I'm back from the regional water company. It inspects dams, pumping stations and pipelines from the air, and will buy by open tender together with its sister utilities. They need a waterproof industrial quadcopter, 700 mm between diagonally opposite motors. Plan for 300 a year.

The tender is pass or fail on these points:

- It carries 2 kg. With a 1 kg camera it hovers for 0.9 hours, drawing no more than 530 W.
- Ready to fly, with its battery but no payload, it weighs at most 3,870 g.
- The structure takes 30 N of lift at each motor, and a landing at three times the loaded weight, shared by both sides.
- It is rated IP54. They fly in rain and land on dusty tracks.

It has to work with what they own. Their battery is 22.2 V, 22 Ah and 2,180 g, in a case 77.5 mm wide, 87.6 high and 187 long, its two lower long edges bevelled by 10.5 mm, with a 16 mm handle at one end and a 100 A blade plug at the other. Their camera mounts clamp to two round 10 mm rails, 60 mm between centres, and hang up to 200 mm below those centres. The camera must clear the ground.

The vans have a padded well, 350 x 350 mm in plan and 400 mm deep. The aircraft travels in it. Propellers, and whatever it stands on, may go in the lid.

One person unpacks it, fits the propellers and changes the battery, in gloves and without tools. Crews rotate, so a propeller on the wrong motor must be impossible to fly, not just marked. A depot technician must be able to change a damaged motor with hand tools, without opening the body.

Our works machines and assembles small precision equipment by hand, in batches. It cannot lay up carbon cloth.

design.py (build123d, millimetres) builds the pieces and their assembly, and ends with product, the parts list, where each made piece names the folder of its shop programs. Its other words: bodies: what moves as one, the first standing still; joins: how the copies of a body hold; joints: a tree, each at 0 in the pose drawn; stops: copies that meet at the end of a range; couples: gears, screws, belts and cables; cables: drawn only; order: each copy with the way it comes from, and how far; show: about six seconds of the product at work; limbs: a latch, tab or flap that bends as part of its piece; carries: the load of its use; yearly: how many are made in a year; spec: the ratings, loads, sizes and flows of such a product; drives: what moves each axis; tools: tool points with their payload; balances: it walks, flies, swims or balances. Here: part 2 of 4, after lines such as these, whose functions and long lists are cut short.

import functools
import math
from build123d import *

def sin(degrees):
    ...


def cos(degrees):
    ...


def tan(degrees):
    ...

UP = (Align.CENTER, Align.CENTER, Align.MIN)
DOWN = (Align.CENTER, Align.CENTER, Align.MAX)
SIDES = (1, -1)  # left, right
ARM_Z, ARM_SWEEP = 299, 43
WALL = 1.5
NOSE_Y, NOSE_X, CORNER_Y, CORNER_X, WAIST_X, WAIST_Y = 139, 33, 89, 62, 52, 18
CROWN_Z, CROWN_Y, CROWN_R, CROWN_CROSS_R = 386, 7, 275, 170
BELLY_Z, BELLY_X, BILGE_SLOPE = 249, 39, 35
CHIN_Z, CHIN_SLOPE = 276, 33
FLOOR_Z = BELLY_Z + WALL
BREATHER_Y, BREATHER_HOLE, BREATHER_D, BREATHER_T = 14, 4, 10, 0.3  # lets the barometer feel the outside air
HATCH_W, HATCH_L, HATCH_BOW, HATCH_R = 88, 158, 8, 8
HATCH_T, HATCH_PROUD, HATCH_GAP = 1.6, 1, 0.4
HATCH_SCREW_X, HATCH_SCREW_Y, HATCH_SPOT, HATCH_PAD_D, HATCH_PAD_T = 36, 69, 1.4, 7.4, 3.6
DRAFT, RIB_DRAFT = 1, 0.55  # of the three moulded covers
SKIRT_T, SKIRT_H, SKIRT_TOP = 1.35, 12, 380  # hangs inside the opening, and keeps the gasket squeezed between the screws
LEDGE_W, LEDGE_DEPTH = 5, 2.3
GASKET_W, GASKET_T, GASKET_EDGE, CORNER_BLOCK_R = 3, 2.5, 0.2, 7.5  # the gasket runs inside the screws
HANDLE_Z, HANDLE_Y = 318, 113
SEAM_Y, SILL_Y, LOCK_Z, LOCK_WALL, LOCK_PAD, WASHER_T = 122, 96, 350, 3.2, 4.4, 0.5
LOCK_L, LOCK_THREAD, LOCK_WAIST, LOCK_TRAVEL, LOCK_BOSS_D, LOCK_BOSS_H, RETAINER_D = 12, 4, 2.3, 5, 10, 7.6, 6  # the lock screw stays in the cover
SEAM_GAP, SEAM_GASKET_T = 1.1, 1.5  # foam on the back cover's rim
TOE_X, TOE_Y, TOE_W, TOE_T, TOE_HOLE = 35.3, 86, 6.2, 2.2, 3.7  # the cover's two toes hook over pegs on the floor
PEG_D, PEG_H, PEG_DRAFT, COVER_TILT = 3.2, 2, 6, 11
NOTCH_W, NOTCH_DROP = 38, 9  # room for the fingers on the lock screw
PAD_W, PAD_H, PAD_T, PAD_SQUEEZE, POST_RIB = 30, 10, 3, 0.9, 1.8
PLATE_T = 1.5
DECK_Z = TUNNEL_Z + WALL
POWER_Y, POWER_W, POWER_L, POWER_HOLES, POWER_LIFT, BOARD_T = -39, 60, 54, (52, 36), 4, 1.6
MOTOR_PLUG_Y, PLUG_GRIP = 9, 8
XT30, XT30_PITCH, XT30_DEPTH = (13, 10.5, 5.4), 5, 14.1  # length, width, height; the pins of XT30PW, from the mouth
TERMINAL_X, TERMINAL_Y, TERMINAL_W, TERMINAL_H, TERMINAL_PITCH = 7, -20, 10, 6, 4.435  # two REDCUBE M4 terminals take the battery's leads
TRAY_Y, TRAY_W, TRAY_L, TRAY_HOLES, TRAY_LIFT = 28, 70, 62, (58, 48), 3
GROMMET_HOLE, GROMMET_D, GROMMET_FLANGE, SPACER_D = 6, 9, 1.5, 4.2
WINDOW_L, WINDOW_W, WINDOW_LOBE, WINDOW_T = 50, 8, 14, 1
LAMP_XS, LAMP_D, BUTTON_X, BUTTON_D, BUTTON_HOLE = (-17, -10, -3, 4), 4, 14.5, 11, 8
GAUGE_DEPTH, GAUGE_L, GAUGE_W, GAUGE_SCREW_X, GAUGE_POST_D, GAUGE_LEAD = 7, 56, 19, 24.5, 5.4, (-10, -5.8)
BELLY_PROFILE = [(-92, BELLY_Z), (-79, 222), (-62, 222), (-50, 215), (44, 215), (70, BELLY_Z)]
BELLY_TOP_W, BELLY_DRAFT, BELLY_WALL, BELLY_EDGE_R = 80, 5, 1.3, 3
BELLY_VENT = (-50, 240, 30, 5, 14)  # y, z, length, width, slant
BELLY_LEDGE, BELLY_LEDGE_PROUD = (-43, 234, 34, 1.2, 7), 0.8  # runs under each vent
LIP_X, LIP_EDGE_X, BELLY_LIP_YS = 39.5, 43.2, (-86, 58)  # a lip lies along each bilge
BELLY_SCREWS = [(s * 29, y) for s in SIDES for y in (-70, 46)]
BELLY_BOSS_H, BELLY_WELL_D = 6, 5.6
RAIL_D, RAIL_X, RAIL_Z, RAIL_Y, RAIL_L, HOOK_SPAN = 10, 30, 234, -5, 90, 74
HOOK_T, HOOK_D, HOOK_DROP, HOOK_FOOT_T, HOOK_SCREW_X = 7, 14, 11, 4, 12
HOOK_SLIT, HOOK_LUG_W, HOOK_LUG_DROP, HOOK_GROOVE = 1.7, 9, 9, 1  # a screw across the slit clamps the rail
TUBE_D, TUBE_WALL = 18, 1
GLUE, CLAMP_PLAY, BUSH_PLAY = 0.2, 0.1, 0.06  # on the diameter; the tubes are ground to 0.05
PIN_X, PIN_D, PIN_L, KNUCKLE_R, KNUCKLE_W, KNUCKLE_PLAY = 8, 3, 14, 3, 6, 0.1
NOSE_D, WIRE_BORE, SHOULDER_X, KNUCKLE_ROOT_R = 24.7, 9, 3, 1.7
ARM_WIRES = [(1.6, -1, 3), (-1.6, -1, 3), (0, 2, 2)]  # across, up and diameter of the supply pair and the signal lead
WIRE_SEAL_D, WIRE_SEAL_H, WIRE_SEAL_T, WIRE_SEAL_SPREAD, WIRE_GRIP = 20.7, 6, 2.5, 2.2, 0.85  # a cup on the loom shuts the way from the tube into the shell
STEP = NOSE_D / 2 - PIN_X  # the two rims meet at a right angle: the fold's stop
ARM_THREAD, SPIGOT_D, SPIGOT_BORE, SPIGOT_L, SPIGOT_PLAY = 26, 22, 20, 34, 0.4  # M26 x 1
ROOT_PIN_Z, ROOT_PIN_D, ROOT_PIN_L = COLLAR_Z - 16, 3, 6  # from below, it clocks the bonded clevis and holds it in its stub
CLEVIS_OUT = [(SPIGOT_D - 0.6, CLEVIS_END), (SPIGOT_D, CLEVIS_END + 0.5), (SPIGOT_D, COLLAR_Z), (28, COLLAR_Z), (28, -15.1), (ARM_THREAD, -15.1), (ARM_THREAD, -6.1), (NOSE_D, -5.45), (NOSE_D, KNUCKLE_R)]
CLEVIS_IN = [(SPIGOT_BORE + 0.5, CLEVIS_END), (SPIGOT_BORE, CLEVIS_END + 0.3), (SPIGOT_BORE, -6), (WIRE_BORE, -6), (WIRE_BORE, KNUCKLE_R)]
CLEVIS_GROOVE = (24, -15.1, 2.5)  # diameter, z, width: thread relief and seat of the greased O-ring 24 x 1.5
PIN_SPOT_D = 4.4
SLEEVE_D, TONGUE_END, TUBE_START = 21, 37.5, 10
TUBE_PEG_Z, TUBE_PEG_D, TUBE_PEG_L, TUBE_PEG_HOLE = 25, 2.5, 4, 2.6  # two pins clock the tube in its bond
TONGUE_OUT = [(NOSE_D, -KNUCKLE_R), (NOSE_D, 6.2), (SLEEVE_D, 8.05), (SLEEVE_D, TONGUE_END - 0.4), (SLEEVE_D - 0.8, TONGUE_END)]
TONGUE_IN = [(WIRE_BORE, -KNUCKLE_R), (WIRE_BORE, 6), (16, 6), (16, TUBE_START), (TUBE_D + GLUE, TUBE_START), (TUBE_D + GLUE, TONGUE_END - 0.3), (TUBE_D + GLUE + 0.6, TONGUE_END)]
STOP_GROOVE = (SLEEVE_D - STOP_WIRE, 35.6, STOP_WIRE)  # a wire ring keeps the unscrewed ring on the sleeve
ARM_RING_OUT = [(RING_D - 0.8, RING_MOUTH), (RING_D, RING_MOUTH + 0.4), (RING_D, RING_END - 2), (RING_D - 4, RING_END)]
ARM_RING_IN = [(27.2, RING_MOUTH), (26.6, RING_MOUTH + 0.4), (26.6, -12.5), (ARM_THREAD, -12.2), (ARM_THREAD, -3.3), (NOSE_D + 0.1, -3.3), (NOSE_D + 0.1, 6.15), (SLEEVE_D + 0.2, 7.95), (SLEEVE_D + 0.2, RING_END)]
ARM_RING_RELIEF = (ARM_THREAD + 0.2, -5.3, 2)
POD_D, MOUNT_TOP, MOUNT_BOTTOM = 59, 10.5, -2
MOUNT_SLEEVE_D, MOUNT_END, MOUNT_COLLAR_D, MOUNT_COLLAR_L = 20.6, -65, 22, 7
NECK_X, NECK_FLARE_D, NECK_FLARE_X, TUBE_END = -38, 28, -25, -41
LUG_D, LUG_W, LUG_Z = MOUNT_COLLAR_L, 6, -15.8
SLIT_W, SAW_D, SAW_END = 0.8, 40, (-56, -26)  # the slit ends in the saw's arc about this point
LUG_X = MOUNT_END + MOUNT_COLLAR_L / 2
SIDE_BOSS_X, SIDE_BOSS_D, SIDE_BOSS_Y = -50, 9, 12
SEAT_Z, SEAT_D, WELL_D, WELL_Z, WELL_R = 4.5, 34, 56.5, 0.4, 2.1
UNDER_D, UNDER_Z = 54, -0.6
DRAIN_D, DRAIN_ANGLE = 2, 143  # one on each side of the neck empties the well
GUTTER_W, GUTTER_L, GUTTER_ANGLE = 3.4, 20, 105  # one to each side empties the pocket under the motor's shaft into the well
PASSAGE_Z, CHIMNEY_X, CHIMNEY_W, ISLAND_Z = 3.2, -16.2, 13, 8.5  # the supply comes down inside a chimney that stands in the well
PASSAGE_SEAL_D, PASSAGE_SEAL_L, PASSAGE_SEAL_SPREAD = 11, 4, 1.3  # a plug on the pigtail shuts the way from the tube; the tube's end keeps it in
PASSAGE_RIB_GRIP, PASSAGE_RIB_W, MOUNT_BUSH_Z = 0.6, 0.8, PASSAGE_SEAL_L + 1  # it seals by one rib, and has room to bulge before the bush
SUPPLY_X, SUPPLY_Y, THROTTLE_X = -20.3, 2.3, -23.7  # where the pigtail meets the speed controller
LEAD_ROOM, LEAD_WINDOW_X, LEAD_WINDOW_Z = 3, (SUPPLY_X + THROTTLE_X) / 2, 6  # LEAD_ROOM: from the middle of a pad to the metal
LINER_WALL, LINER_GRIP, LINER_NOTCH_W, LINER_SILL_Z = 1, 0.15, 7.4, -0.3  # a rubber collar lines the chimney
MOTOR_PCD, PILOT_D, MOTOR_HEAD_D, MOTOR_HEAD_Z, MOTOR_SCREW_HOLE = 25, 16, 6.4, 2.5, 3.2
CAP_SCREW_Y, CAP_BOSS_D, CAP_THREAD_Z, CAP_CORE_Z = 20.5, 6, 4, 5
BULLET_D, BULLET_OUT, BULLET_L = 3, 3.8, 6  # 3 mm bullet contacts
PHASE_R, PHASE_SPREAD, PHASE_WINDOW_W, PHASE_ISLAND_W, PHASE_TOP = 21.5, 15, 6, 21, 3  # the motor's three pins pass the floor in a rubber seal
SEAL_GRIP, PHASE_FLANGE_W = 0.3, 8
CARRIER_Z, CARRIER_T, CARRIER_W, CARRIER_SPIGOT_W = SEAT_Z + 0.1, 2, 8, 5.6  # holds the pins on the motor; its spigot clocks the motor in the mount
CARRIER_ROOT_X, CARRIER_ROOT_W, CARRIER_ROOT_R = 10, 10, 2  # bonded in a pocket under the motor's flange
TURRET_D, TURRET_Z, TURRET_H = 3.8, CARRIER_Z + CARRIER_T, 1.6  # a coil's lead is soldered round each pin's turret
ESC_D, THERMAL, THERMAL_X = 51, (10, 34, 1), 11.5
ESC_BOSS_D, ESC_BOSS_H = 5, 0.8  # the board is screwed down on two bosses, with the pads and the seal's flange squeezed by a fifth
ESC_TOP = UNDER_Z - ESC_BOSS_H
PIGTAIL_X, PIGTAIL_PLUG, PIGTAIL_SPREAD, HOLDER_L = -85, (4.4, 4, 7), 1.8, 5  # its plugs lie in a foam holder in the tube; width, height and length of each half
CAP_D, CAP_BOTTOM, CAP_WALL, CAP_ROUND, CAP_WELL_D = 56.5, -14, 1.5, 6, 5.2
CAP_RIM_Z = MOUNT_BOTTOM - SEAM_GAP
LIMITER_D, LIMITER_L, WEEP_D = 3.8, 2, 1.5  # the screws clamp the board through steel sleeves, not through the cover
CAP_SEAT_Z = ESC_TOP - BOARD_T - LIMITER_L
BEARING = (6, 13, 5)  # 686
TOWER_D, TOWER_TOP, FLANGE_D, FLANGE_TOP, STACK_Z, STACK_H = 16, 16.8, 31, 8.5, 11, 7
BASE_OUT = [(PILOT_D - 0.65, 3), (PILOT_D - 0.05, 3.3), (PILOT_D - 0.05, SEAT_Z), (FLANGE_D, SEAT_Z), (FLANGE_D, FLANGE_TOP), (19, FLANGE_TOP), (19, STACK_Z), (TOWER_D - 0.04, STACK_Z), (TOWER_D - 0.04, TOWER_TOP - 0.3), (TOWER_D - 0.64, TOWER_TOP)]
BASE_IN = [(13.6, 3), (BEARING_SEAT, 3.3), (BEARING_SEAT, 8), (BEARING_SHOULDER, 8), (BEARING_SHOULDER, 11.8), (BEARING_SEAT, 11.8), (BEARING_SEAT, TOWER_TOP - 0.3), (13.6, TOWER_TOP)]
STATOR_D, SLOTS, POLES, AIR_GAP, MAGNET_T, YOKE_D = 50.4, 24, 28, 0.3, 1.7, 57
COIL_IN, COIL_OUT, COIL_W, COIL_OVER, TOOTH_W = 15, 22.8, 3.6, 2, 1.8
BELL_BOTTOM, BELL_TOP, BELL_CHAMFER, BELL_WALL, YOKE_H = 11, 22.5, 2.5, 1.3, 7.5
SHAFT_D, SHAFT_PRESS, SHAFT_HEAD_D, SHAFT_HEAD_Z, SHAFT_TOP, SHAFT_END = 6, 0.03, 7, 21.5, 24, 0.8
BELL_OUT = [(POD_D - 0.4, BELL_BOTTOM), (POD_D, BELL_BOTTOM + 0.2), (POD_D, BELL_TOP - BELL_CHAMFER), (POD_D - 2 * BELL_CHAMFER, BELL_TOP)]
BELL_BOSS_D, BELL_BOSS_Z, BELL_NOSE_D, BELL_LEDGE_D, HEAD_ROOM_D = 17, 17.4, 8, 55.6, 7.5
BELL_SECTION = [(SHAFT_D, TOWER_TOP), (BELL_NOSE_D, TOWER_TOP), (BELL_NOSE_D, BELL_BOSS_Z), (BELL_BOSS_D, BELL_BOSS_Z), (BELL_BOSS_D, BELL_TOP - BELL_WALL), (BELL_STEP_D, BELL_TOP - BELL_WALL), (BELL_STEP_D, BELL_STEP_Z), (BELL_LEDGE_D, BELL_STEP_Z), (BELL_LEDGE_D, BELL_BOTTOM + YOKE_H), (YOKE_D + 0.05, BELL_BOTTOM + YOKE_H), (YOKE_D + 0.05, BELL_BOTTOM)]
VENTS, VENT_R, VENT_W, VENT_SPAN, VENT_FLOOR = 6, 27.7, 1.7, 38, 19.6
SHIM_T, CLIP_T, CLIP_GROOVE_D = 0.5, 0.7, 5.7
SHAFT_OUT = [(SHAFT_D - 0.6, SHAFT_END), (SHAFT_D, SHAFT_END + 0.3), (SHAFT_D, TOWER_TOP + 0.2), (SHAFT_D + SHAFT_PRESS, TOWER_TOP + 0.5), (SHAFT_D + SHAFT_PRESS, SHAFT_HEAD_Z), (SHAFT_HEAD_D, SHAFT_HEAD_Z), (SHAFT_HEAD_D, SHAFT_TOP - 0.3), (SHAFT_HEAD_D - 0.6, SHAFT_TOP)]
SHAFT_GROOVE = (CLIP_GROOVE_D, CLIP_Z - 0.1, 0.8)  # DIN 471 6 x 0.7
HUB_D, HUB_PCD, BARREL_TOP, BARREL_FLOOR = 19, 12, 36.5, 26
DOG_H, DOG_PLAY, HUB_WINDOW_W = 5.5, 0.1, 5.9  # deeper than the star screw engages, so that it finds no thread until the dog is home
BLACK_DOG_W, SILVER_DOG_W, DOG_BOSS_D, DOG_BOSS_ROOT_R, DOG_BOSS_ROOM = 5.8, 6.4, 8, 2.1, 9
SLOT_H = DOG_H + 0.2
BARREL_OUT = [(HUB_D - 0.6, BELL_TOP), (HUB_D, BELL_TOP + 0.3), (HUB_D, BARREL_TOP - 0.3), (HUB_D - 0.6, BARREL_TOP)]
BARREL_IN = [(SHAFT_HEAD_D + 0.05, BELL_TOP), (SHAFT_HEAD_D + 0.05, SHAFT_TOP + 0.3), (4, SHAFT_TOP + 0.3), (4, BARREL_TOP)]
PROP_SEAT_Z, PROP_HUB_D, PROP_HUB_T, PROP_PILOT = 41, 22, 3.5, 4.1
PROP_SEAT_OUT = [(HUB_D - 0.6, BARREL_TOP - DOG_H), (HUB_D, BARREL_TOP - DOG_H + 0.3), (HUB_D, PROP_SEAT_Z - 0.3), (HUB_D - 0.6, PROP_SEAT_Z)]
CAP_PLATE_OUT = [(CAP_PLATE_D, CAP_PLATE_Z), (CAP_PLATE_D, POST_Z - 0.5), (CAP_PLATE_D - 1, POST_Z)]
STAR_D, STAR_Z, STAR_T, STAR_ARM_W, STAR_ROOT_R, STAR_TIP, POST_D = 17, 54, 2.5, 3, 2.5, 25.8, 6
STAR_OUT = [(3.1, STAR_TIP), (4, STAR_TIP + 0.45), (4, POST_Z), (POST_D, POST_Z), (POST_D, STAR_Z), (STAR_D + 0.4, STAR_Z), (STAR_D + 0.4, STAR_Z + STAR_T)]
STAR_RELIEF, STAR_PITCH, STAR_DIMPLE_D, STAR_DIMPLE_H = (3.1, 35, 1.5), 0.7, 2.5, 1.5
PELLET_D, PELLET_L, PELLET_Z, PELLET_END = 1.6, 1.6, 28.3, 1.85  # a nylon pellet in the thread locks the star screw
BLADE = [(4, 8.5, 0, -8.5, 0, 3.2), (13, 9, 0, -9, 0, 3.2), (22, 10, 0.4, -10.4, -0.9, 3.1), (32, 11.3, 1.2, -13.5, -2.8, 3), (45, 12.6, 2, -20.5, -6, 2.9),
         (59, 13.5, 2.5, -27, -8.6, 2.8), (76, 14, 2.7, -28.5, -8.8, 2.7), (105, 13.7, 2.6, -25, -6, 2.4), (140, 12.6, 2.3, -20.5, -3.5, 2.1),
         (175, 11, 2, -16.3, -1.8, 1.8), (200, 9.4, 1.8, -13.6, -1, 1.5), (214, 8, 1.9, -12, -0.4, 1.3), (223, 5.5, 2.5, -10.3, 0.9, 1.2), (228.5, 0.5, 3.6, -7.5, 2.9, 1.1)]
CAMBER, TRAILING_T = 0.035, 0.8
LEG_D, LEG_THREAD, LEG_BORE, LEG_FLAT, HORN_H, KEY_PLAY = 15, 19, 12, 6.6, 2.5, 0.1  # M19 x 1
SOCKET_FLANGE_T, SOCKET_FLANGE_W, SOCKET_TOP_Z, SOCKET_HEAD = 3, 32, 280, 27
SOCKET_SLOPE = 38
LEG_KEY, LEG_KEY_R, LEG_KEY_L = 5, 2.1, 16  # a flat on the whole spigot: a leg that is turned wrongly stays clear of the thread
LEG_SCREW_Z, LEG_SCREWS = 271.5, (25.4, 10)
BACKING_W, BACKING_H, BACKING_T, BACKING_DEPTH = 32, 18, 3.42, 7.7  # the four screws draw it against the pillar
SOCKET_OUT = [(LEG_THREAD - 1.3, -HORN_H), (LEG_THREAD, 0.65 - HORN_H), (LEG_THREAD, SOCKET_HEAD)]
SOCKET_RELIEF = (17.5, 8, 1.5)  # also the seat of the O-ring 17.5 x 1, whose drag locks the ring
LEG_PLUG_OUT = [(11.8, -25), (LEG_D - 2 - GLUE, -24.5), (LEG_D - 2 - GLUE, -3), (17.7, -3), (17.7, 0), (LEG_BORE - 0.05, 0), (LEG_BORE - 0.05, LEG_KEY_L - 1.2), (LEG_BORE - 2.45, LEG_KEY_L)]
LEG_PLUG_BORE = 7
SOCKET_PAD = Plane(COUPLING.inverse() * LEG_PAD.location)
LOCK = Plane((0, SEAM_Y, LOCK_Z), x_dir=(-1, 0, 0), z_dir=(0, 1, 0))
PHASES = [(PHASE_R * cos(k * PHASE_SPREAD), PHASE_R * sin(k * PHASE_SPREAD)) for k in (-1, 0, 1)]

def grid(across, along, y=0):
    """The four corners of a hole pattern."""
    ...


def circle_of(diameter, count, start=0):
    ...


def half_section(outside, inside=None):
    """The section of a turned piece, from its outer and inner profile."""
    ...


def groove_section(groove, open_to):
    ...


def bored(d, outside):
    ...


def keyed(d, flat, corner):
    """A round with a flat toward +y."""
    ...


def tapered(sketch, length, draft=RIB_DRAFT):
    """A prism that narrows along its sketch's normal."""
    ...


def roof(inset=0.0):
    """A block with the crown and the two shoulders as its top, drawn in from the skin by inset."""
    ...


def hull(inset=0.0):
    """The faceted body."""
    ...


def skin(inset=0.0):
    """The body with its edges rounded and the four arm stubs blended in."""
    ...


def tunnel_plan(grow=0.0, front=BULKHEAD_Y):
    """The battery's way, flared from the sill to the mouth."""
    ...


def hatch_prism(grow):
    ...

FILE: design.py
def opening_outline(grow):
    """The way in under the hatch; it leaves a block for each screw."""
    with BuildSketch() as outline:
        Rectangle(HATCH_W - 2 * LEDGE_W + 2 * grow, HATCH_L - 2 * LEDGE_W + 2 * grow)
        with GridLocations(2 * HATCH_SCREW_X + 20, 2 * HATCH_SCREW_Y + 20, 2, 2):
            RectangleRounded(20 + 2 * (CORNER_BLOCK_R - grow), 20 + 2 * (CORNER_BLOCK_R - grow), CORNER_BLOCK_R - grow, mode=Mode.SUBTRACT)
    return outline.sketch


def opening_prism(grow=0.0):
    with BuildPart() as prism:
        extrude(Plane.XY.offset(DECK_Z + 8) * opening_outline(grow), CROWN_Z - DECK_Z, dir=(0, 0, 1))
    return prism.part


def roof_layer(outer, inner, grow):
    """The roof between two depths, within the hatch's outline grown by grow."""
    with BuildPart() as layer:
        add(hatch_prism(grow))
        if outer is not None:
            add(roof(outer), mode=Mode.INTERSECT)
        add(roof(inner), mode=Mode.SUBTRACT)
    return layer.part


@functools.cache
def on_roof(x, y):
    """The plane that touches the roof above a point."""
    point, normal = roof().find_intersection_points(Axis((x, y, CROWN_Z + 10), (0, 0, -1)))[0]
    return Plane(point, z_dir=normal)


def hatch_screws(drop=0.0):
    """The seats of the four screw heads."""
    return [Pos(x, y, round(on_roof(x, y).origin.Z + HATCH_PROUD - HATCH_SPOT, 1) - drop) for x, y in grid(2 * HATCH_SCREW_X, 2 * HATCH_SCREW_Y)]


def tail_region(play=0.0):
    """What the back cover takes from the shell: the tail, and the sill under the battery's way out."""
    with BuildPart() as region:
        with Locations((0, SEAM_Y + play, ARM_Z)):
            Box(2 * CORNER_X, 60, 200, align=(Align.CENTER, Align.MIN, Align.CENTER))
        extrude(tunnel_plan(-play, SILL_Y + play), CHIN_Z - BELLY_Z, dir=(0, 0, 1))
    return region.part


def tail_walls(play):
    with BuildPart() as walls:
        add(skin())
        add(tail_region(play), mode=Mode.INTERSECT)
        add(skin(WALL), mode=Mode.SUBTRACT)
    return walls.part


def make_hatch():
    depth = SKIRT_TOP - DECK_Z
    with BuildPart() as hatch:
        with BuildPart():  # skirt
            add(Location((0, 0, SKIRT_TOP), (180, 0, 0)) * tapered(opening_outline(-HATCH_GAP), depth))
            add(Pos(0, 0, DECK_Z) * tapered(opening_outline(depth * tan(RIB_DRAFT) - HATCH_GAP - SKIRT_T), depth), mode=Mode.SUBTRACT)
            add(Pos(0, 0, -SKIRT_H) * roof(), mode=Mode.SUBTRACT)
        with Locations(*hatch_screws(HATCH_PAD_T)):
            Cone(HATCH_PAD_D / 2 - 0.1, HATCH_PAD_D / 2, 8, align=UP)
        add(roof(HATCH_T / 2 - HATCH_PROUD), mode=Mode.INTERSECT)
        add(roof_layer(-HATCH_PROUD, HATCH_T - HATCH_PROUD, 0))
        with Locations(*hatch_screws()):
            Cylinder(2.6, 5, align=UP, mode=Mode.SUBTRACT)
            Cylinder(1.45, 10, mode=Mode.SUBTRACT)
    return hatch.part


def make_hatch_gasket():
    with BuildPart() as gasket:
        add(opening_prism(GASKET_EDGE + GASKET_W))
        add(roof(LEDGE_DEPTH - GASKET_T), mode=Mode.INTERSECT)
        add([roof(LEDGE_DEPTH), opening_prism(GASKET_EDGE)], mode=Mode.SUBTRACT)
    return gasket.part


def cover_notch(grow=0.0):
    """The notch round the lock screw, or with grow its walls."""
    depth = NOSE_Y - SEAM_Y + 3
    with BuildSketch(Plane(LOCK.location * Location((0, 0, depth), (0, 180, 0)))) as mouth:
        with Locations((0, -NOTCH_DROP - grow)):
            RectangleRounded(NOTCH_W + 2 * grow, 40, 3 + grow, align=(Align.CENTER, Align.MIN))
    return tapered(mouth.sketch, depth - (0 if grow else LOCK_WALL), 2 * DRAFT)


RETAINER_Z = LOCK_BOSS_H + WASHER_T - LOCK_L + LOCK_THREAD  # where the lock screw's thread ends
TOE_HOLES = [(side * TOE_X, TOE_Y + (TOE_HOLE - PEG_D) / 2) for side in SIDES]  # each bears on the front of its peg


@functools.cache
def cover_moulding():
    boss, room, post_root = LOCK_BOSS_D / 2, RETAINER_D / 2 + 0.4, NOSE_Y - WALL / 2
    with BuildPart() as cover:
        add(cover_notch(WALL))
        add(hull(WALL / 2), mode=Mode.INTERSECT)
        add(tail_region(SEAM_GAP), mode=Mode.INTERSECT)
        add(tail_walls(SEAM_GAP))
        add(cover_notch(), mode=Mode.SUBTRACT)
        with Locations(LOCK):  # the boss stops the lock screw when the gasket is squeezed, and has room for its thread
            Cone(boss, boss - 0.1, LOCK_BOSS_H, align=UP)
            Cone(room + 0.1, room, RETAINER_Z + WASHER_T + LOCK_TRAVEL, align=UP, mode=Mode.SUBTRACT)
            Cylinder(1.7, LOCK_BOSS_H, align=UP, mode=Mode.SUBTRACT)
        with BuildPart():  # toes
            with BuildSketch(Plane.XZ.offset(-SILL_Y - 7)):
                with GridLocations(2 * TOE_X, 1, 2, 1), Locations((0, FLOOR_Z)):
                    Rectangle(TOE_W, TOE_T, align=(Align.CENTER, Align.MIN))
            extrude(amount=SILL_Y + 7 - TOE_Y + TOE_HOLE + 0.3, taper=RIB_DRAFT)
            add(hull(WALL / 2), mode=Mode.INTERSECT)
        with BuildSketch(Plane((0, post_root, HANDLE_Z), x_dir=(1, 0, 0), z_dir=(0, -1, 0))):  # a ribbed post presses the battery home
            Rectangle(PAD_W, POST_RIB)
            with GridLocations((PAD_W - POST_RIB) / 3, 1, 4, 1):
                Rectangle(POST_RIB, PAD_H)
        extrude(amount=post_root - (HANDLE_Y + PAD_T - PAD_SQUEEZE), taper=RIB_DRAFT)
    return cover.part


def make_back_cover():
    with BuildPart() as cover:
        add(cover_moulding())
        with Locations(*[(x, y, FLOOR_Z) for x, y in TOE_HOLES]):
            Cylinder(TOE_HOLE / 2, TOE_T, align=UP, mode=Mode.SUBTRACT)
    return cover.part


def make_cover_gasket():
    with BuildPart() as gasket:
        add(tail_walls(0))
        add(tail_region(SEAM_GASKET_T), mode=Mode.SUBTRACT)
    return gasket.part


def belly_form(inset):
    half = BELLY_TOP_W / 2 - inset
    with BuildPart() as form:
        with BuildSketch(Plane.YZ):
            (front, _), (back, _) = BELLY_PROFILE[0], BELLY_PROFILE[-1]
            Polygon(*BELLY_PROFILE, (back, BELLY_Z + 10), (front, BELLY_Z + 10), align=None)
            if inset:
                offset(amount=-inset, kind=Kind.INTERSECTION)
        extrude(amount=BELLY_TOP_W, both=True)
        for side in SIDES:
            split(bisect_by=Plane((side * half, 0, BELLY_Z), z_dir=(-side * cos(BELLY_DRAFT), 0, sin(BELLY_DRAFT))))
        split(bisect_by=Plane.XY.offset(BELLY_Z), keep=Keep.BOTTOM)
        fillet(form.edges().filter_by(lambda e: e.center().Z < BELLY_Z - 1), BELLY_EDGE_R - inset)
    return form.part


def belly_wells(grow, top):
    """Cones round the four screws"""
    with BuildPart() as wells:
        with Locations(*[(x, y, top) for x, y in BELLY_SCREWS]):
            Cone(BELLY_WELL_D / 2 + grow + 35 * tan(RIB_DRAFT), BELLY_WELL_D / 2 + grow, 35, align=DOWN)
    return wells.part


def across_belly(y, z, length, width, slant):
    """A slot's prism through both flanks."""
    with BuildPart() as prism:
        with BuildSketch(Plane.YZ):
            with Locations((y, z)):
                SlotOverall(length, width, rotation=slant)
        extrude(amount=BELLY_TOP_W, both=True)
    return prism.part


def lip_z(x, depth=0.0):
    return BELLY_Z + (x - LIP_X) * tan(BILGE_SLOPE) - depth / cos(BILGE_SLOPE)


def make_belly_cover():
    seat = BELLY_Z - BELLY_BOSS_H
    with BuildPart() as cover:
        add(belly_wells(1.1, seat))
        add(belly_form(BELLY_WALL / 2), mode=Mode.INTERSECT)
        with BuildPart():
            add(across_belly(*BELLY_LEDGE))
            add(belly_form(-BELLY_LEDGE_PROUD), mode=Mode.INTERSECT)
            add(belly_form(0))
            add([belly_form(BELLY_WALL), across_belly(*BELLY_VENT)], mode=Mode.SUBTRACT)
        with BuildSketch(Plane.XZ.offset(-BELLY_LIP_YS[0])):
            Polygon(*[(x, lip_z(x, depth)) for x, depth in ((BELLY_X, 0), (BELLY_X, BELLY_WALL), (LIP_EDGE_X, BELLY_WALL), (LIP_EDGE_X, 0))], align=None)
            mirror(about=Plane.YZ)
        extrude(amount=BELLY_LIP_YS[1] - BELLY_LIP_YS[0], dir=(0, 1, 0))
        add(belly_wells(0, seat - 2), mode=Mode.SUBTRACT)
        with Locations(*[(x, y, seat) for x, y in BELLY_SCREWS]):
            Cylinder(1.45, 3, align=DOWN, mode=Mode.SUBTRACT)
    return cover.part


def window_outline():
    with BuildSketch() as outline:
        SlotOverall(WINDOW_L, WINDOW_W)
        with Locations((BUTTON_X, 0)):
            Circle(WINDOW_LOBE / 2)
    return outline.sketch


# ======== Plates and hooks
def tray_outline():
    with BuildSketch() as outline:
        RectangleRounded(TRAY_W, TRAY_L, 6)
        with GridLocations(TRAY_HOLES[0] - 2, 1, 2, 1):
            SlotOverall(TRAY_HOLES[1] - 18, 6, rotation=90, mode=Mode.SUBTRACT)
    return outline.sketch


def make_autopilot_plate():
    with BuildPart() as plate:
        extrude(tray_outline(), PLATE_T)
        with Locations(*grid(*TRAY_HOLES)):
            Hole(GROMMET_HOLE / 2)
    return plate.part


def hook_outline():
    """About the rail's axis; the foot points to the aircraft's middle."""
    with BuildSketch() as outline:
        Circle(HOOK_D / 2)
        Rectangle(HOOK_D, HOOK_DROP, align=(Align.CENTER, Align.MIN))
        Rectangle(HOOK_LUG_W, HOOK_LUG_DROP + 2.8, align=(Align.CENTER, Align.MAX))
        with Locations((0, HOOK_DROP)):
            Rectangle(HOOK_SCREW_X + 4, HOOK_FOOT_T, align=(Align.MAX, Align.MAX))
        roots = [(-HOOK_D / 2, HOOK_DROP - HOOK_FOOT_T), *((side * HOOK_LUG_W / 2, -HOOK_LUG_W / 2) for side in SIDES)]
        fillet([outline.vertices().sort_by_distance(root)[0] for root in roots], 1.8)
    return outline.sketch


def make_gimbal_hook():
    with BuildPart() as hook:
        extrude(hook_outline(), HOOK_T / 2, both=True)
        Cylinder((RAIL_D + CLAMP_PLAY) / 2, HOOK_T, mode=Mode.SUBTRACT)
        Box(HOOK_SLIT, HOOK_D, HOOK_T, align=(Align.CENTER, Align.MAX, Align.CENTER), mode=Mode.SUBTRACT)
        with Locations(Location((0, -HOOK_LUG_DROP, 0), (0, 90, 0))):
            Cylinder(1.45, HOOK_LUG_W / 2, align=UP, mode=Mode.SUBTRACT)
            Cylinder(1.25, HOOK_LUG_W / 2, align=DOWN, mode=Mode.SUBTRACT)  # M2.5
        with Locations(Location((-HOOK_SCREW_X, HOOK_DROP, 0), (90, 0, 0))):
            Cylinder(1.7, HOOK_FOOT_T, align=UP, mode=Mode.SUBTRACT)
    return hook.part


def backing_outline():
    with BuildSketch() as outline:
        RectangleRounded(BACKING_W, BACKING_H, 2)
    return outline.sketch


def make_backing_plate():
    with BuildPart() as plate:
        extrude(backing_outline(), BACKING_T)
        with Locations(*grid(*LEG_SCREWS)):
            Hole(1.25)  # M2.5
    return plate.part


def make_gauge_window():
    with BuildPart() as window:
        extrude(window_outline(), WINDOW_T)
        with Locations(*[(x, 0) for x in LAMP_XS]):
            Hole(LAMP_D / 2)
        with Locations((BUTTON_X, 0)):
            Hole(BUTTON_D / 2)
    return window.part


def make_battery_pad():
    with BuildPart() as pad:
        with BuildSketch():
            RectangleRounded(PAD_W, PAD_H, 2)
        extrude(amount=PAD_T)
    return pad.part


# ======== Boards
def make_power_board():
    with BuildPart() as board:
        with BuildSketch():
            RectangleRounded(POWER_W, POWER_L, 4)
        extrude(amount=BOARD_T)
        with Locations(*grid(*POWER_HOLES)):
            Hole(1.6)
        with Locations(*grid(POWER_W - 2 * XT30_DEPTH, 2 * MOTOR_PLUG_Y)), GridLocations(1, XT30_PITCH, 1, 2):
            Hole(0.95)
        with Locations(*[(side * TERMINAL_X + i * TERMINAL_PITCH, TERMINAL_Y + j * TERMINAL_PITCH) for side in SIDES for i in (-1, 0, 1) for j in (-1, 0, 1) if i or j]):
            Hole(0.925)
        with Locations(*[(side * TERMINAL_X, TERMINAL_Y) for side in SIDES]):
            Hole(2.15)
    return board.part


def make_speed_controller():
    with BuildPart() as board:
        Cylinder(ESC_D / 2, BOARD_T, align=UP)
        with GridLocations(1, 2 * CAP_SCREW_Y, 1, 2):
            Hole(1.35)
        with Locations(*PHASES):
            Hole(BULLET_OUT / 2 + 0.05)
    return board.part


def make_gauge_board():
    with BuildPart() as board:
        with BuildSketch():
            RectangleRounded(GAUGE_L, GAUGE_W, 2)
        extrude(amount=BOARD_T)
        with GridLocations(2 * GAUGE_SCREW_X, 1, 2, 1):
            Hole(1.2)
    return board.part


# ======== Arms
def knuckle_blank(way):
    """What stands of a hinge half at the joint: the shoulder above the wires, and the knuckle's round. way: the side its body lies on."""
    with BuildSketch(Plane.XZ) as side:
        Polygon((-20, 0), (PIN_X + KNUCKLE_R, 0), (PIN_X + KNUCKLE_R, way * STEP), (20, way * STEP), (20, way * 60), (-20, way * 60), align=None)
        with Locations((PIN_X, 0)):
            Circle(KNUCKLE_R)
    return side.sketch


def clevis_gap():
    with BuildSketch() as gap:
        with Locations((SHOULDER_X, 0)):
            RectangleRounded(20, KNUCKLE_W + KNUCKLE_PLAY, KNUCKLE_ROOT_R, align=(Align.MIN, Align.CENTER))
    return gap.sketch


def tongue_gaps():
    with BuildSketch() as gaps:
        with Locations(*[(SHOULDER_X + 10, side * (KNUCKLE_W / 2 + 10)) for side in SIDES]):
            RectangleRounded(20, 20, KNUCKLE_ROOT_R)
    return gaps.sketch

def make_clevis():
    with BuildPart() as clevis:
        revolve(half_section(CLEVIS_OUT, CLEVIS_IN), Axis.Z)
        revolve(groove_section(CLEVIS_GROOVE, ARM_THREAD + 1), Axis.Z, mode=Mode.SUBTRACT)
        extrude(knuckle_blank(-1), 20, both=True, mode=Mode.INTERSECT)
        extrude(clevis_gap(), STEP, both=True, mode=Mode.SUBTRACT)
        with Locations(Location((PIN_X, PIN_L / 2 + 0.3, 0), (-90, 0, 0))):
            Cylinder(PIN_SPOT_D / 2, 10, align=UP, mode=Mode.SUBTRACT)
            Cylinder((PIN_D - 0.02) / 2, 30, align=DOWN, mode=Mode.SUBTRACT)  # the pin is pressed in
        with Locations(Location((0, 0, ROOT_PIN_Z), (0, 90, 0))):
            Cylinder(ROOT_PIN_D / 2 + 0.05, SPIGOT_D, align=UP, mode=Mode.SUBTRACT)
    return clevis.part


def wire_holes(spread, depth):
    """A seal's three holes, each tight on its wire."""
    with BuildPart() as holes:
        for across, up, d in ARM_WIRES:
            with Locations((-up * spread, across * spread)):
                Cylinder(d * WIRE_GRIP / 2, depth, align=UP)
    return holes.part


def make_wire_seal():
    with BuildPart() as seal:
        top, room = WIRE_SEAL_H, WIRE_SEAL_D - 2 * WIRE_SEAL_T
        revolve(half_section([(WIRE_SEAL_D, 0), (WIRE_SEAL_D - 0.2, top - 1), (WIRE_SEAL_D - 1.4, top)], [(0, 0), (0, WIRE_SEAL_T), (room, WIRE_SEAL_T), (room + 0.2, top)]), Axis.Z)
        add(wire_holes(WIRE_SEAL_SPREAD, WIRE_SEAL_H), mode=Mode.SUBTRACT)
    return seal.part


def make_tongue():
    with BuildPart() as tongue:
        revolve(half_section(TONGUE_OUT, TONGUE_IN), Axis.Z)
        revolve(groove_section(STOP_GROOVE, SLEEVE_D + 1), Axis.Z, mode=Mode.SUBTRACT)
        extrude(knuckle_blank(1), 20, both=True, mode=Mode.INTERSECT)
        extrude(tongue_gaps(), STEP, both=True, mode=Mode.SUBTRACT)
        with Locations(Location((PIN_X, 0, 0), (90, 0, 0))):
            Cylinder((PIN_D + 0.03) / 2, KNUCKLE_W + 1, mode=Mode.SUBTRACT)
        with Locations(Location((0, 0, TUBE_PEG_Z), (90, 0, 0))):
            Cylinder(TUBE_PEG_HOLE / 2, 2 * SLEEVE_D, mode=Mode.SUBTRACT)
    return tongue.part


def make_arm_ring():
    with BuildPart() as ring:
        revolve(half_section(ARM_RING_OUT, ARM_RING_IN), Axis.Z)
        revolve(groove_section(ARM_RING_RELIEF, 20), Axis.Z, mode=Mode.SUBTRACT)
    return ring.part


def islands():
    """What stands in the well above the motor's seat: the chimney of the supply, and the blind bosses of the light cover's screws."""
    with BuildSketch() as outline:
        with Locations((CHIMNEY_X, 0)):
            Rectangle(SEAT_D / 2, CHIMNEY_W, align=(Align.MAX, Align.CENTER))
        with GridLocations(1, 2 * CAP_SCREW_Y, 1, 2):
            Circle(CAP_BOSS_D / 2)
    return outline.sketch


def well_outline():
    with BuildSketch() as well:
        Circle(WELL_D / 2)
        add(islands(), mode=Mode.SUBTRACT)
        fillet(well.vertices().filter_by(lambda v: v.X < -WELL_D / 2 + 1 and abs(v.Y) > 1), WELL_R)
    return well.sketch


def moat_outline():
    """Two pockets round the motor's seat; a drain empties each."""
    with BuildSketch() as moat:
        Circle(WELL_D / 2)
        Circle(SEAT_D / 2, mode=Mode.SUBTRACT)
        SlotCenterToCenter(2 * CAP_SCREW_Y, CAP_BOSS_D, rotation=90, mode=Mode.SUBTRACT)
        Rectangle(POD_D, CHIMNEY_W, mode=Mode.SUBTRACT)
        Rectangle(POD_D, PHASE_ISLAND_W, align=(Align.MIN, Align.CENTER), mode=Mode.SUBTRACT)
        fillet(moat.vertices().filter_by(lambda v: abs(v.Y) < SEAT_D / 2), WELL_R)
    return moat.sketch


def phase_outline(width):
    with BuildSketch() as outline:
        with BuildLine():
            spine = CenterArc((0, 0), PHASE_R, -PHASE_SPREAD, 2 * PHASE_SPREAD, mode=Mode.PRIVATE)
        SlotArc(spine, width)
    return outline.sketch


def gutter_outline(side):
    with BuildSketch() as gutter:
        with PolarLocations(GUTTER_L / 2, 1, side * GUTTER_ANGLE):
            SlotCenterToCenter(GUTTER_L, GUTTER_W)
    return gutter.sketch


def lead_window(grow=0.0):
    """The inside of the chimney; its corners are struck round the pigtail's pads."""
    room = LEAD_ROOM + grow
    with BuildSketch() as window:
        with Locations((LEAD_WINDOW_X, 0)):
            RectangleRounded(SUPPLY_X - THROTTLE_X + 2 * room, 2 * (SUPPLY_Y + room), room)
    return window.sketch


PASSAGE = Location((TUBE_END, 0, PASSAGE_Z), (0, 90, 0))
DRAINS = [Rot(0, 0, side * DRAIN_ANGLE) * Location((POD_D / 2, 0, WELL_Z + DRAIN_D / 2), (0, 90, 0)) for side in SIDES]


def make_motor_mount():
    sleeve, collar = MOUNT_SLEEVE_D / 2, MOUNT_COLLAR_D / 2
    with BuildPart() as mount:
        with BuildSketch():  # collar, sleeve and the flare into the pod
            with BuildLine():
                Polyline((NECK_FLARE_X, NECK_FLARE_D / 2), (NECK_FLARE_X, 0), (MOUNT_END, 0), (MOUNT_END, collar), (MOUNT_END + MOUNT_COLLAR_L, collar), (MOUNT_END + MOUNT_COLLAR_L, sleeve), (NECK_X, sleeve))
                TangentArc((NECK_X, sleeve), (NECK_FLARE_X, NECK_FLARE_D / 2), tangent=(1, 0))
            make_face()
        revolve(axis=Axis.X)
        with BuildSketch(Plane.XZ):  # the neck rises to the pod's underside
            Polygon((NECK_X - 4, -sleeve - 3), (NECK_X - 4, -20), (0, -20), (0, MOUNT_BOTTOM), (-POD_D / 2, MOUNT_BOTTOM), align=None)
            with Locations((NECK_X, MOUNT_TOP)):
                Rectangle(30, 10, align=(Align.MIN, Align.MIN))
        extrude(amount=20, both=True, mode=Mode.SUBTRACT)
        with Locations((0, 0, MOUNT_BOTTOM)):
            Cylinder(POD_D / 2, MOUNT_TOP - MOUNT_BOTTOM, align=UP)
        with BuildSketch(Plane.XZ):  # clamp lug
            SlotCenterPoint((LUG_X, LUG_Z / 2), (LUG_X, LUG_Z), LUG_D)
        extrude(amount=LUG_W / 2, both=True)
        with Locations(Location((SIDE_BOSS_X, 0, 0), (90, 0, 0))):
            Cylinder(SIDE_BOSS_D / 2, 2 * SIDE_BOSS_Y)
            Cylinder(1.5, 30, mode=Mode.SUBTRACT)  # M3
        with Locations((0, 0, ISLAND_Z)):
            Cylinder(WELL_D / 2, MOUNT_TOP, align=UP, mode=Mode.SUBTRACT)
        extrude(Plane.XY.offset(SEAT_Z) * well_outline(), ISLAND_Z - SEAT_Z, dir=(0, 0, 1), mode=Mode.SUBTRACT)
        extrude(Plane.XY.offset(WELL_Z) * moat_outline(), SEAT_Z - WELL_Z, dir=(0, 0, 1), mode=Mode.SUBTRACT)
        with Locations(*DRAINS):
            Cylinder(DRAIN_D / 2, POD_D - WELL_D, align=DOWN, mode=Mode.SUBTRACT)
        with Locations((0, 0, WELL_Z)):
            Cylinder(PILOT_D / 2, SEAT_Z, align=UP, mode=Mode.SUBTRACT)
        for side in SIDES:
            extrude(Plane.XY.offset(WELL_Z) * gutter_outline(side), SEAT_Z - WELL_Z, dir=(0, 0, 1), mode=Mode.SUBTRACT)
        with Locations((0, 0, UNDER_Z)):
            Cylinder(UNDER_D / 2, 5, align=DOWN, mode=Mode.SUBTRACT)
            with GridLocations(1, 2 * CAP_SCREW_Y, 1, 2):
                Cylinder(ESC_BOSS_D / 2, ESC_BOSS_H, align=DOWN)
            with Locations(*circle_of(MOTOR_PCD, 4, 45)):
                Cylinder(MOTOR_HEAD_D / 2, MOTOR_HEAD_Z - UNDER_Z, align=UP, mode=Mode.SUBTRACT)
                Cylinder(MOTOR_SCREW_HOLE / 2, SEAT_Z - UNDER_Z, align=UP, mode=Mode.SUBTRACT)
        extrude(Plane.XY.offset(UNDER_Z) * lead_window(), LEAD_WINDOW_Z - UNDER_Z, dir=(0, 0, 1), mode=Mode.SUBTRACT)
        with Locations(*[(0, side * CAP_SCREW_Y, ESC_TOP) for side in SIDES]):
            Cylinder(1.25, CAP_THREAD_Z - ESC_TOP, align=UP, mode=Mode.SUBTRACT)  # M2.5
            Cylinder(1.025, CAP_CORE_Z - ESC_TOP, align=UP, mode=Mode.SUBTRACT)
        extrude(Plane.XY.offset(UNDER_Z) * phase_outline(PHASE_WINDOW_W), SEAT_Z - UNDER_Z, dir=(0, 0, 1), mode=Mode.SUBTRACT)
        with Locations(Location((TUBE_END, 0, 0), (0, -90, 0))):
            Cylinder((TUBE_D + CLAMP_PLAY) / 2, 30, align=UP, mode=Mode.SUBTRACT)
        with Locations(PASSAGE):
            Cylinder(PASSAGE_SEAL_D / 2, PASSAGE_SEAL_L, align=UP, mode=Mode.SUBTRACT)
            Cylinder(WIRE_BORE / 2, LEAD_WINDOW_X - TUBE_END, align=UP, mode=Mode.SUBTRACT)
        with Locations(Location((LUG_X, 0, LUG_Z), (-90, 0, 0))):
            Cylinder(1.45, LUG_W, align=UP, mode=Mode.SUBTRACT)
            Cylinder(1.25, LUG_W, align=DOWN, mode=Mode.SUBTRACT)  # M2.5
        with BuildSketch(Plane.XZ):
            SlotCenterPoint((MOUNT_END, SAW_END[1]), SAW_END, SAW_D)
        extrude(amount=SLIT_W / 2, both=True, mode=Mode.SUBTRACT)
    return mount.part


def make_thermal_pad():
    return make_block(THERMAL)


def make_phase_seal():
    with BuildPart() as seal:
        extrude(Plane.XY.offset(UNDER_Z) * phase_outline(PHASE_WINDOW_W + 2 * SEAL_GRIP), PHASE_TOP - UNDER_Z, dir=(0, 0, 1))
        chamfer(seal.edges().group_by(Axis.Z)[-1], 2 * SEAL_GRIP)
        extrude(Plane.XY.offset(UNDER_Z) * phase_outline(PHASE_FLANGE_W), THERMAL[2], dir=(0, 0, -1))
        with Locations(*[(x, y, PHASE_TOP) for x, y in PHASES]):
            CounterSinkHole(BULLET_D * WIRE_GRIP / 2, BULLET_D / 2 + 0.1, 2 * PHASE_TOP, 60)
    return seal.part


def make_passage_seal():
    end, rib, land = PASSAGE_SEAL_D - 2 * PASSAGE_RIB_GRIP, PASSAGE_SEAL_D + 2 * PASSAGE_RIB_GRIP, (PASSAGE_SEAL_L - PASSAGE_RIB_W) / 2
    with BuildPart() as seal:
        revolve(half_section([(end, 0), (rib, land), (rib, land + PASSAGE_RIB_W), (end, PASSAGE_SEAL_L)]), Axis.Z)
        add(wire_holes(PASSAGE_SEAL_SPREAD, PASSAGE_SEAL_L), mode=Mode.SUBTRACT)
    return seal.part


def make_lead_liner():
    """It stands on the speed controller; the pigtail comes in through its notch."""
    with BuildPart() as liner:
        extrude(Plane.XY.offset(ESC_TOP) * lead_window(LINER_GRIP), LEAD_WINDOW_Z - ESC_TOP, dir=(0, 0, 1))
        chamfer(liner.edges().group_by(Axis.Z)[-1], 2 * LINER_GRIP)
        extrude(Plane.XY.offset(ESC_TOP) * lead_window(-LINER_WALL), LEAD_WINDOW_Z - ESC_TOP, dir=(0, 0, 1), mode=Mode.SUBTRACT)
        with Locations((THROTTLE_X, 0, LINER_SILL_Z)):
            Box(2 * LEAD_ROOM, LINER_NOTCH_W, LEAD_WINDOW_Z - ESC_TOP, align=(Align.MAX, Align.CENTER, Align.MIN), mode=Mode.SUBTRACT)
    return liner.part


def pigtail_places(z=0.0):
    """Where the three leads' plugs lie across the tube."""
    return [Pos(-up * PIGTAIL_SPREAD, across * PIGTAIL_SPREAD, z) for across, up, _ in ARM_WIRES]


def make_plug_holder():
    width, height, _ = PIGTAIL_PLUG
    with BuildPart() as holder:
        with BuildSketch():
            Circle(TUBE_D / 2 - TUBE_WALL + 0.3)
            with Locations(*pigtail_places()[:2]):
                Circle(width / 2 - 0.2, mode=Mode.SUBTRACT)
            with Locations(pigtail_places()[2]):
                RectangleRounded(height - 0.4, width - 0.4, 0.5, mode=Mode.SUBTRACT)
        extrude(amount=HOLDER_L)
    return holder.part


def cap_form(inside):
    """The light cover's outer shape, or the room in it."""
    rim, spigot = CAP_D / 2, UNDER_D / 2 - 0.15
    if inside:
        points, knee = [(0, UNDER_Z), (spigot - 1.05, UNDER_Z), (rim - 1.2 - CAP_WALL, -10.5 + CAP_WALL), (0, CAP_BOTTOM + CAP_WALL)], CAP_ROUND - CAP_WALL
    else:
        points, knee = [(0, ESC_TOP), (spigot - 0.05, ESC_TOP), (spigot, CAP_RIM_Z), (rim, CAP_RIM_Z), (rim - 1.2, -10.5), (0, CAP_BOTTOM)], CAP_ROUND
    with BuildPart() as form:
        with BuildSketch(Plane.XZ) as section:
            with BuildLine():
                Polyline(*points[:-1])
                TangentArc(points[-1], points[-2], tangent=(1, 0))
                Line(points[-1], points[0])
            make_face()
            fillet(section.vertices().sort_by_distance((*points[-2], 0))[0], knee)
        revolve(axis=Axis.Z)
    return form.part


def cap_posts():
    with BuildPart() as posts:
        with Locations(*[(0, side * CAP_SCREW_Y, CAP_SEAT_Z + LIMITER_L - 0.1) for side in SIDES]):
            Cone(CAP_WELL_D / 2 + 1.45, CAP_WELL_D / 2 + 1.2, 12, align=DOWN)
    return posts.part


def cap_wells():
    with BuildPart() as wells:
        with Locations(*[(0, side * CAP_SCREW_Y, CAP_SEAT_Z) for side in SIDES]):
            Cone(CAP_WELL_D / 2 + 0.25, CAP_WELL_D / 2, 12, align=DOWN)
            Cylinder(LIMITER_D / 2 + 0.05, LIMITER_L, align=UP)
    return wells.part


def make_light_cover():
    with BuildPart() as cover:
        add(cap_form(False))
        with BuildPart(mode=Mode.SUBTRACT):
            add(cap_form(True))
            add(cap_posts(), mode=Mode.SUBTRACT)
        add(cap_wells(), mode=Mode.SUBTRACT)
        with Locations((0, 0, CAP_BOTTOM)):  # lets dew out as vapour, through a vent patch in a flat seat
            Cylinder(WEEP_D / 2, 2 * CAP_WALL, align=UP, mode=Mode.SUBTRACT)
            Cylinder(BREATHER_D / 2 + 0.2, BREATHER_T, align=UP, mode=Mode.SUBTRACT)
    return cover.part


# ======== Motors
def carrier_root(grow=0.0):
    with BuildSketch() as root:
        with Locations((CARRIER_ROOT_X - grow, 0)):
            RectangleRounded(PHASE_R - CARRIER_ROOT_X + 2 * grow, CARRIER_ROOT_W + 2 * grow, CARRIER_ROOT_R + grow, align=(Align.MIN, Align.CENTER))
    return root.sketch


def make_phase_carrier():
    with BuildPart() as carrier:
        with BuildSketch(Plane.XY.offset(CARRIER_Z)):
            add([carrier_root(), phase_outline(CARRIER_W)])
        extrude(amount=CARRIER_T, dir=(0, 0, 1))
        extrude(Plane.XY.offset(PHASE_TOP) * phase_outline(CARRIER_SPIGOT_W), CARRIER_Z - PHASE_TOP, dir=(0, 0, 1))
        chamfer(carrier.edges().group_by(Axis.Z)[0], 0.3)
        with Locations(*PHASES):
            add(make_phase_pin(), mode=Mode.SUBTRACT)
    return carrier.part


def make_motor_base():
    with BuildPart() as base:
        revolve(half_section(BASE_OUT, BASE_IN), Axis.Z)
        extrude(Plane.XY.offset(SEAT_Z) * carrier_root(GLUE / 2), TURRET_Z - SEAT_Z, dir=(0, 0, 1), mode=Mode.SUBTRACT)
        with Locations(*circle_of(MOTOR_PCD, 4, 45)):
            Hole(1.5, 20)  # M3
    return base.part


def vent_outline():
    with BuildSketch() as vent:
        with BuildLine():
            spine = CenterArc((0, 0), VENT_R, -VENT_SPAN / 2, VENT_SPAN, mode=Mode.PRIVATE)
        SlotArc(spine, VENT_W)
    return vent.sketch


def make_bell():
    inside = [*reversed(BELL_SECTION), (SHAFT_D, SHAFT_HEAD_Z), (HEAD_ROOM_D, SHAFT_HEAD_Z), (HEAD_ROOM_D, BELL_TOP)]
    with BuildPart() as bell:
        revolve(half_section(BELL_OUT, inside), Axis.Z)
        with BuildSketch(Plane.XY.offset(VENT_FLOOR)):
            with PolarLocations(0, VENTS):
                add(vent_outline())
        extrude(amount=BELL_TOP - VENT_FLOOR, dir=(0, 0, 1), mode=Mode.SUBTRACT)
        with Locations(*circle_of(HUB_PCD, 2, 90)):
            Hole(1.5, 30)  # M3
    return bell.part


def make_motor_shaft():
    with BuildPart() as shaft:
        revolve(half_section(SHAFT_OUT), Axis.Z)
        revolve(groove_section(SHAFT_GROOVE, SHAFT_D + 1), Axis.Z, mode=Mode.SUBTRACT)
    return shaft.part


def make_stator():
    with BuildPart() as stator:
        with BuildSketch(Plane.XY.offset(STACK_Z)):
            Circle(COIL_IN - 1)
            with PolarLocations(STATOR_D / 2 - 1, SLOTS):
                Rectangle(STATOR_D / 2 - COIL_IN + 1, TOOTH_W, align=(Align.MAX, Align.CENTER))
                Rectangle(2.6, 4.8)  # pole shoe
            Circle(STATOR_D / 2, mode=Mode.INTERSECT)
            Circle(TOWER_D / 2, mode=Mode.SUBTRACT)
        extrude(amount=STACK_H)
        with Locations((0, 0, TOWER_TOP)):
            Cylinder(BELL_BOSS_D / 2 + 2.5, STACK_H, align=UP, mode=Mode.SUBTRACT)
    return stator.part


def make_winding():
    with BuildPart() as coil:
        with BuildSketch(Plane.YZ.offset(COIL_IN)):
            with Locations((0, STACK_Z + STACK_H / 2)):
                SlotOverall(STACK_H + 2 * COIL_OVER, COIL_W, rotation=90)
                Rectangle(TOOTH_W, STACK_H, mode=Mode.SUBTRACT)
        extrude(amount=COIL_OUT - COIL_IN)
    with BuildPart() as winding:
        with PolarLocations(0, SLOTS):
            add(coil.part)
        revolve(groove_section((2 * COIL_IN - 1, STACK_Z - 1.4, 1), 2 * COIL_IN + 2), Axis.Z)  # links between the coils
    return winding.part


def make_magnet_ring():
    face = STATOR_D / 2 + AIR_GAP
    with BuildPart() as ring:
        with BuildSketch(Plane.XY.offset(BELL_BOTTOM)):
            Circle(YOKE_D / 2)
            Circle(face + MAGNET_T, mode=Mode.SUBTRACT)
            with PolarLocations(face, POLES):
                Rectangle(MAGNET_T + 0.2, 4.8, align=(Align.MIN, Align.CENTER))
        extrude(amount=YOKE_H)
    return ring.part


def make_bearing_inner():
    return make_sleeve(8.2, BEARING[0], BEARING[2])


def make_bearing_outer():
    _, outside, width = BEARING
    with BuildPart() as ring:
        revolve(half_section([(outside - 0.3, 0), (outside, 0.15), (outside, width - 0.15), (outside - 0.3, width)], [(11.2, 0), (11.2, 0.3), (8.3, 0.3), (8.3, width - 0.3), (11.2, width - 0.3), (11.2, width)]), Axis.Z)
    return ring.part


def make_circlip():
    inner, lug, wide, gap = CLIP_GROOVE_D / 2, 2.7, 2.4, 1.5
    with BuildPart() as clip:
        with BuildSketch():
            with Locations((0, 0.26)):
                Circle(inner + 1.04)
            with Locations(*[(side * (gap + wide) / 2, -0.6 * inner) for side in SIDES]):
                Rectangle(wide, inner + lug, align=(Align.CENTER, Align.MAX))
            Circle(inner + lug, mode=Mode.INTERSECT)
            Circle(inner, mode=Mode.SUBTRACT)
            Rectangle(gap, inner + 2 * lug, align=(Align.CENTER, Align.MAX), mode=Mode.SUBTRACT)
            with Locations(*[(side * (gap + wide) / 2, -3.9) for side in SIDES]):
                Circle(0.6, mode=Mode.SUBTRACT)
        extrude(amount=CLIP_T)
    return clip.part


# ======== Hubs and propellers
def hub_barrel(dog_w):
    with BuildPart() as barrel:
        revolve(half_section(BARREL_OUT, BARREL_IN), Axis.Z)  # M4 in the middle
        with Locations((0, 0, BARREL_TOP)):
            Box(dog_w + DOG_PLAY, HUB_D + 2, SLOT_H, align=DOWN, mode=Mode.SUBTRACT)
        with BuildSketch(Plane.XY.offset(BARREL_FLOOR)):  # windows over the two screws
            for side in SIDES:
                SlotCenterPoint((0, side * HUB_PCD), (0, side * HUB_PCD / 2), HUB_WINDOW_W)
        extrude(amount=BARREL_TOP - BARREL_FLOOR, mode=Mode.SUBTRACT)
        with Locations(*circle_of(HUB_PCD, 2, 90)):
            Hole(1.6, 40)
    return barrel.part


def make_black_barrel():
    with BuildPart() as barrel:
        add(hub_barrel(BLACK_DOG_W))
        with Locations((0, 0, BARREL_TOP)):
            Cylinder(DOG_BOSS_ROOM / 2, SLOT_H, align=DOWN, mode=Mode.SUBTRACT)
    return barrel.part


def make_silver_barrel():
    return hub_barrel(SILVER_DOG_W)


PROP_SCREWS = circle_of(HUB_PCD, 4, 45)


def beside_dog(dog_w, boss=None):
    """What is milled away on each side of a drive dog."""
    with BuildSketch() as sides:
        Rectangle(2 * HUB_D, HUB_D + 2)
        Rectangle(dog_w, HUB_D + 2, mode=Mode.SUBTRACT)
        if boss:
            Circle(boss / 2, mode=Mode.SUBTRACT)
            fillet(sides.vertices().filter_by(lambda v: 1 < abs(v.Y) < boss / 2), DOG_BOSS_ROOT_R)
    return sides.sketch


def propeller_seat(sides):
    with BuildPart() as seat:
        revolve(half_section(PROP_SEAT_OUT, bored(PROP_PILOT, PROP_SEAT_OUT)), Axis.Z)
        extrude(Plane.XY.offset(BARREL_TOP) * sides, DOG_H, dir=(0, 0, -1), mode=Mode.SUBTRACT)
        with Locations(*PROP_SCREWS):
            Hole(1, 50)  # M2
    return seat.part


def make_black_seat():
    return propeller_seat(beside_dog(BLACK_DOG_W, DOG_BOSS_D))


def make_silver_seat():
    return propeller_seat(beside_dog(SILVER_DOG_W))


def make_cap_plate():
    with BuildPart() as plate:
        revolve(half_section(CAP_PLATE_OUT, bored(PROP_PILOT, CAP_PLATE_OUT)), Axis.Z)
        with Locations(*PROP_SCREWS):
            Hole(1.1, 50)
    return plate.part


def star_outline():
    with BuildSketch() as star:
        SlotOverall(STAR_D, STAR_ARM_W)
        SlotOverall(STAR_D, STAR_ARM_W, rotation=90)
        fillet(star.vertices().sort_by_distance((0, 0, 0))[:4], STAR_ROOT_R + 0.9)
    return star.sketch


PELLET = Location((PELLET_END - PELLET_L, 0, PELLET_Z), (0, 90, 0))


def make_star_screw():
    with BuildPart() as screw:
        revolve(half_section(STAR_OUT[:-2]), Axis.Z)  # M4
        revolve(groove_section(STAR_RELIEF, 5), Axis.Z, mode=Mode.SUBTRACT)
        extrude(Plane.XY.offset(STAR_Z) * star_outline(), STAR_T)
        with Locations((0, 0, STAR_Z + STAR_T)):
            Hole(STAR_DIMPLE_D / 2, STAR_DIMPLE_H)
        with Locations(PELLET):
            Cylinder(PELLET_D / 2, STAR_D / 4, align=UP, mode=Mode.SUBTRACT)
    return screw.part


def camber_point(row, u, lift=0.0):
    """The point of a blade section at u along its chord, from the leading edge."""
    r, lead_y, lead_z, trail_y, trail_z, _ = row
    bow = CAMBER * (lead_y - trail_y) * min(max(r - BLADE[1][0], 0) / 30, 1)
    return Vector(r, lead_y + (trail_y - lead_y) * u, lead_z + (trail_z - lead_z) * u + 4 * bow * u * (1 - u) + lift)


def blade_section(row):
    def half(u):
        shape = math.sqrt(1 - (1 - u / 0.3) ** 2) if u < 0.3 else 1 - (1 - TRAILING_T / row[5]) * ((u - 0.3) / 0.7) ** 2
        return row[5] / 2 * shape

    chord = [1, 0.8, 0.6, 0.4, 0.25, 0.13, 0.05, 0.012]
    points = [*(camber_point(row, u, half(u)) for u in chord), camber_point(row, 0), *(camber_point(row, u, -half(u)) for u in reversed(chord))]
    return Face(Wire([Edge.make_spline(points, parameters=list(range(len(points)))), Edge.make_line(points[-1], points[0])]))


@functools.cache
def make_propeller_ccw():
    with BuildPart() as blade:
        loft([blade_section(row) for row in BLADE])
    with BuildPart() as propeller:
        Cylinder(PROP_HUB_D / 2, PROP_HUB_T, rotation=(0, 0, 90))
        with PolarLocations(0, 2):
            add(blade.part)
        Hole(PROP_PILOT / 2, PROP_HUB_T)
        with Locations(*PROP_SCREWS):
            Hole(1.1, PROP_HUB_T)
    return propeller.part


def make_propeller_cw():
    with BuildPart() as propeller:
        add(make_propeller_ccw())
        mirror(about=Plane.XZ, mode=Mode.REPLACE)
    return propeller.part


# ======== Legs
def leg_bore():
    return keyed(LEG_BORE, LEG_KEY, LEG_KEY_R)


def make_leg_socket():
    top = SOCKET_TOP_Z - LEG_SCREW_Z
    with BuildPart() as socket:
        with BuildSketch(SOCKET_PAD):  # flange
            with Locations((0, top)):
                RectangleRounded(SOCKET_FLANGE_W, 30, 3, align=(Align.CENTER, Align.MAX))
        extrude(amount=SOCKET_FLANGE_T)
        with BuildPart():  # the barrel runs into the flange under a sloping face
            with BuildSketch(Plane.XY.offset(SOCKET_HEAD)):
                Circle(LEG_THREAD / 2)
                Rectangle(LEG_THREAD, LEG_THREAD, align=(Align.MAX, Align.CENTER))
            extrude(amount=30)
            brink = SOCKET_PAD.from_local_coords((0, top, SOCKET_FLANGE_T))
            split(bisect_by=Plane(brink, z_dir=SOCKET_PAD.y_dir * cos(SOCKET_SLOPE) + SOCKET_PAD.z_dir * sin(SOCKET_SLOPE)), keep=Keep.BOTTOM)
            split(bisect_by=Plane(brink, z_dir=SOCKET_PAD.y_dir), keep=Keep.BOTTOM)
        split(bisect_by=Plane.XY.offset(SOCKET_HEAD))
        revolve(half_section(SOCKET_OUT), Axis.Z)  # M19 x 1
        extrude(Plane.XY.offset(-HORN_H) * leg_bore(), HORN_H + LEG_KEY_L + 1, dir=(0, 0, 1), mode=Mode.SUBTRACT)
        revolve(groove_section(SOCKET_RELIEF, LEG_THREAD + 1), Axis.Z, mode=Mode.SUBTRACT)
        split(bisect_by=SOCKET_PAD)
        with Locations((LEG_FLAT + KEY_PLAY, 0, 0)):  # leaves the horn that takes the skid's twist
            Box(30, 30, HORN_H + 1, align=(Align.MAX, Align.CENTER, Align.MAX), mode=Mode.SUBTRACT)
        with Locations(SOCKET_PAD), Locations(*grid(*LEG_SCREWS)):
            Cylinder(1.45, 3 * SOCKET_FLANGE_T, mode=Mode.SUBTRACT)
    return socket.part


def leg_key():
    return keyed(LEG_BORE - 0.05, LEG_KEY - KEY_PLAY, LEG_KEY_R)


def key_cut(key):
    """What is milled off a round spigot to leave its key."""
    with BuildSketch() as cut:
        with Locations((0, key.vertices().filter_by(lambda v: v.Y > 0.1).sort_by(Axis.Y)[0].Y)):
            Rectangle(2 * LEG_BORE, LEG_BORE, align=(Align.CENTER, Align.MIN))
        add(key, mode=Mode.SUBTRACT)
    return cut.sketch

def make_leg_plug():
    with BuildPart() as plug:
        revolve(half_section(LEG_PLUG_OUT, bored(LEG_PLUG_BORE, LEG_PLUG_OUT)), Axis.Z)
        with Locations((LEG_FLAT, 0, 0)):  # the flat for the horn
            Box(5, 20, 20, align=(Align.MIN, Align.CENTER, Align.CENTER), mode=Mode.SUBTRACT)
        extrude(key_cut(leg_key()), LEG_KEY_L, dir=(0, 0, 1), mode=Mode.SUBTRACT)
    return plug.part
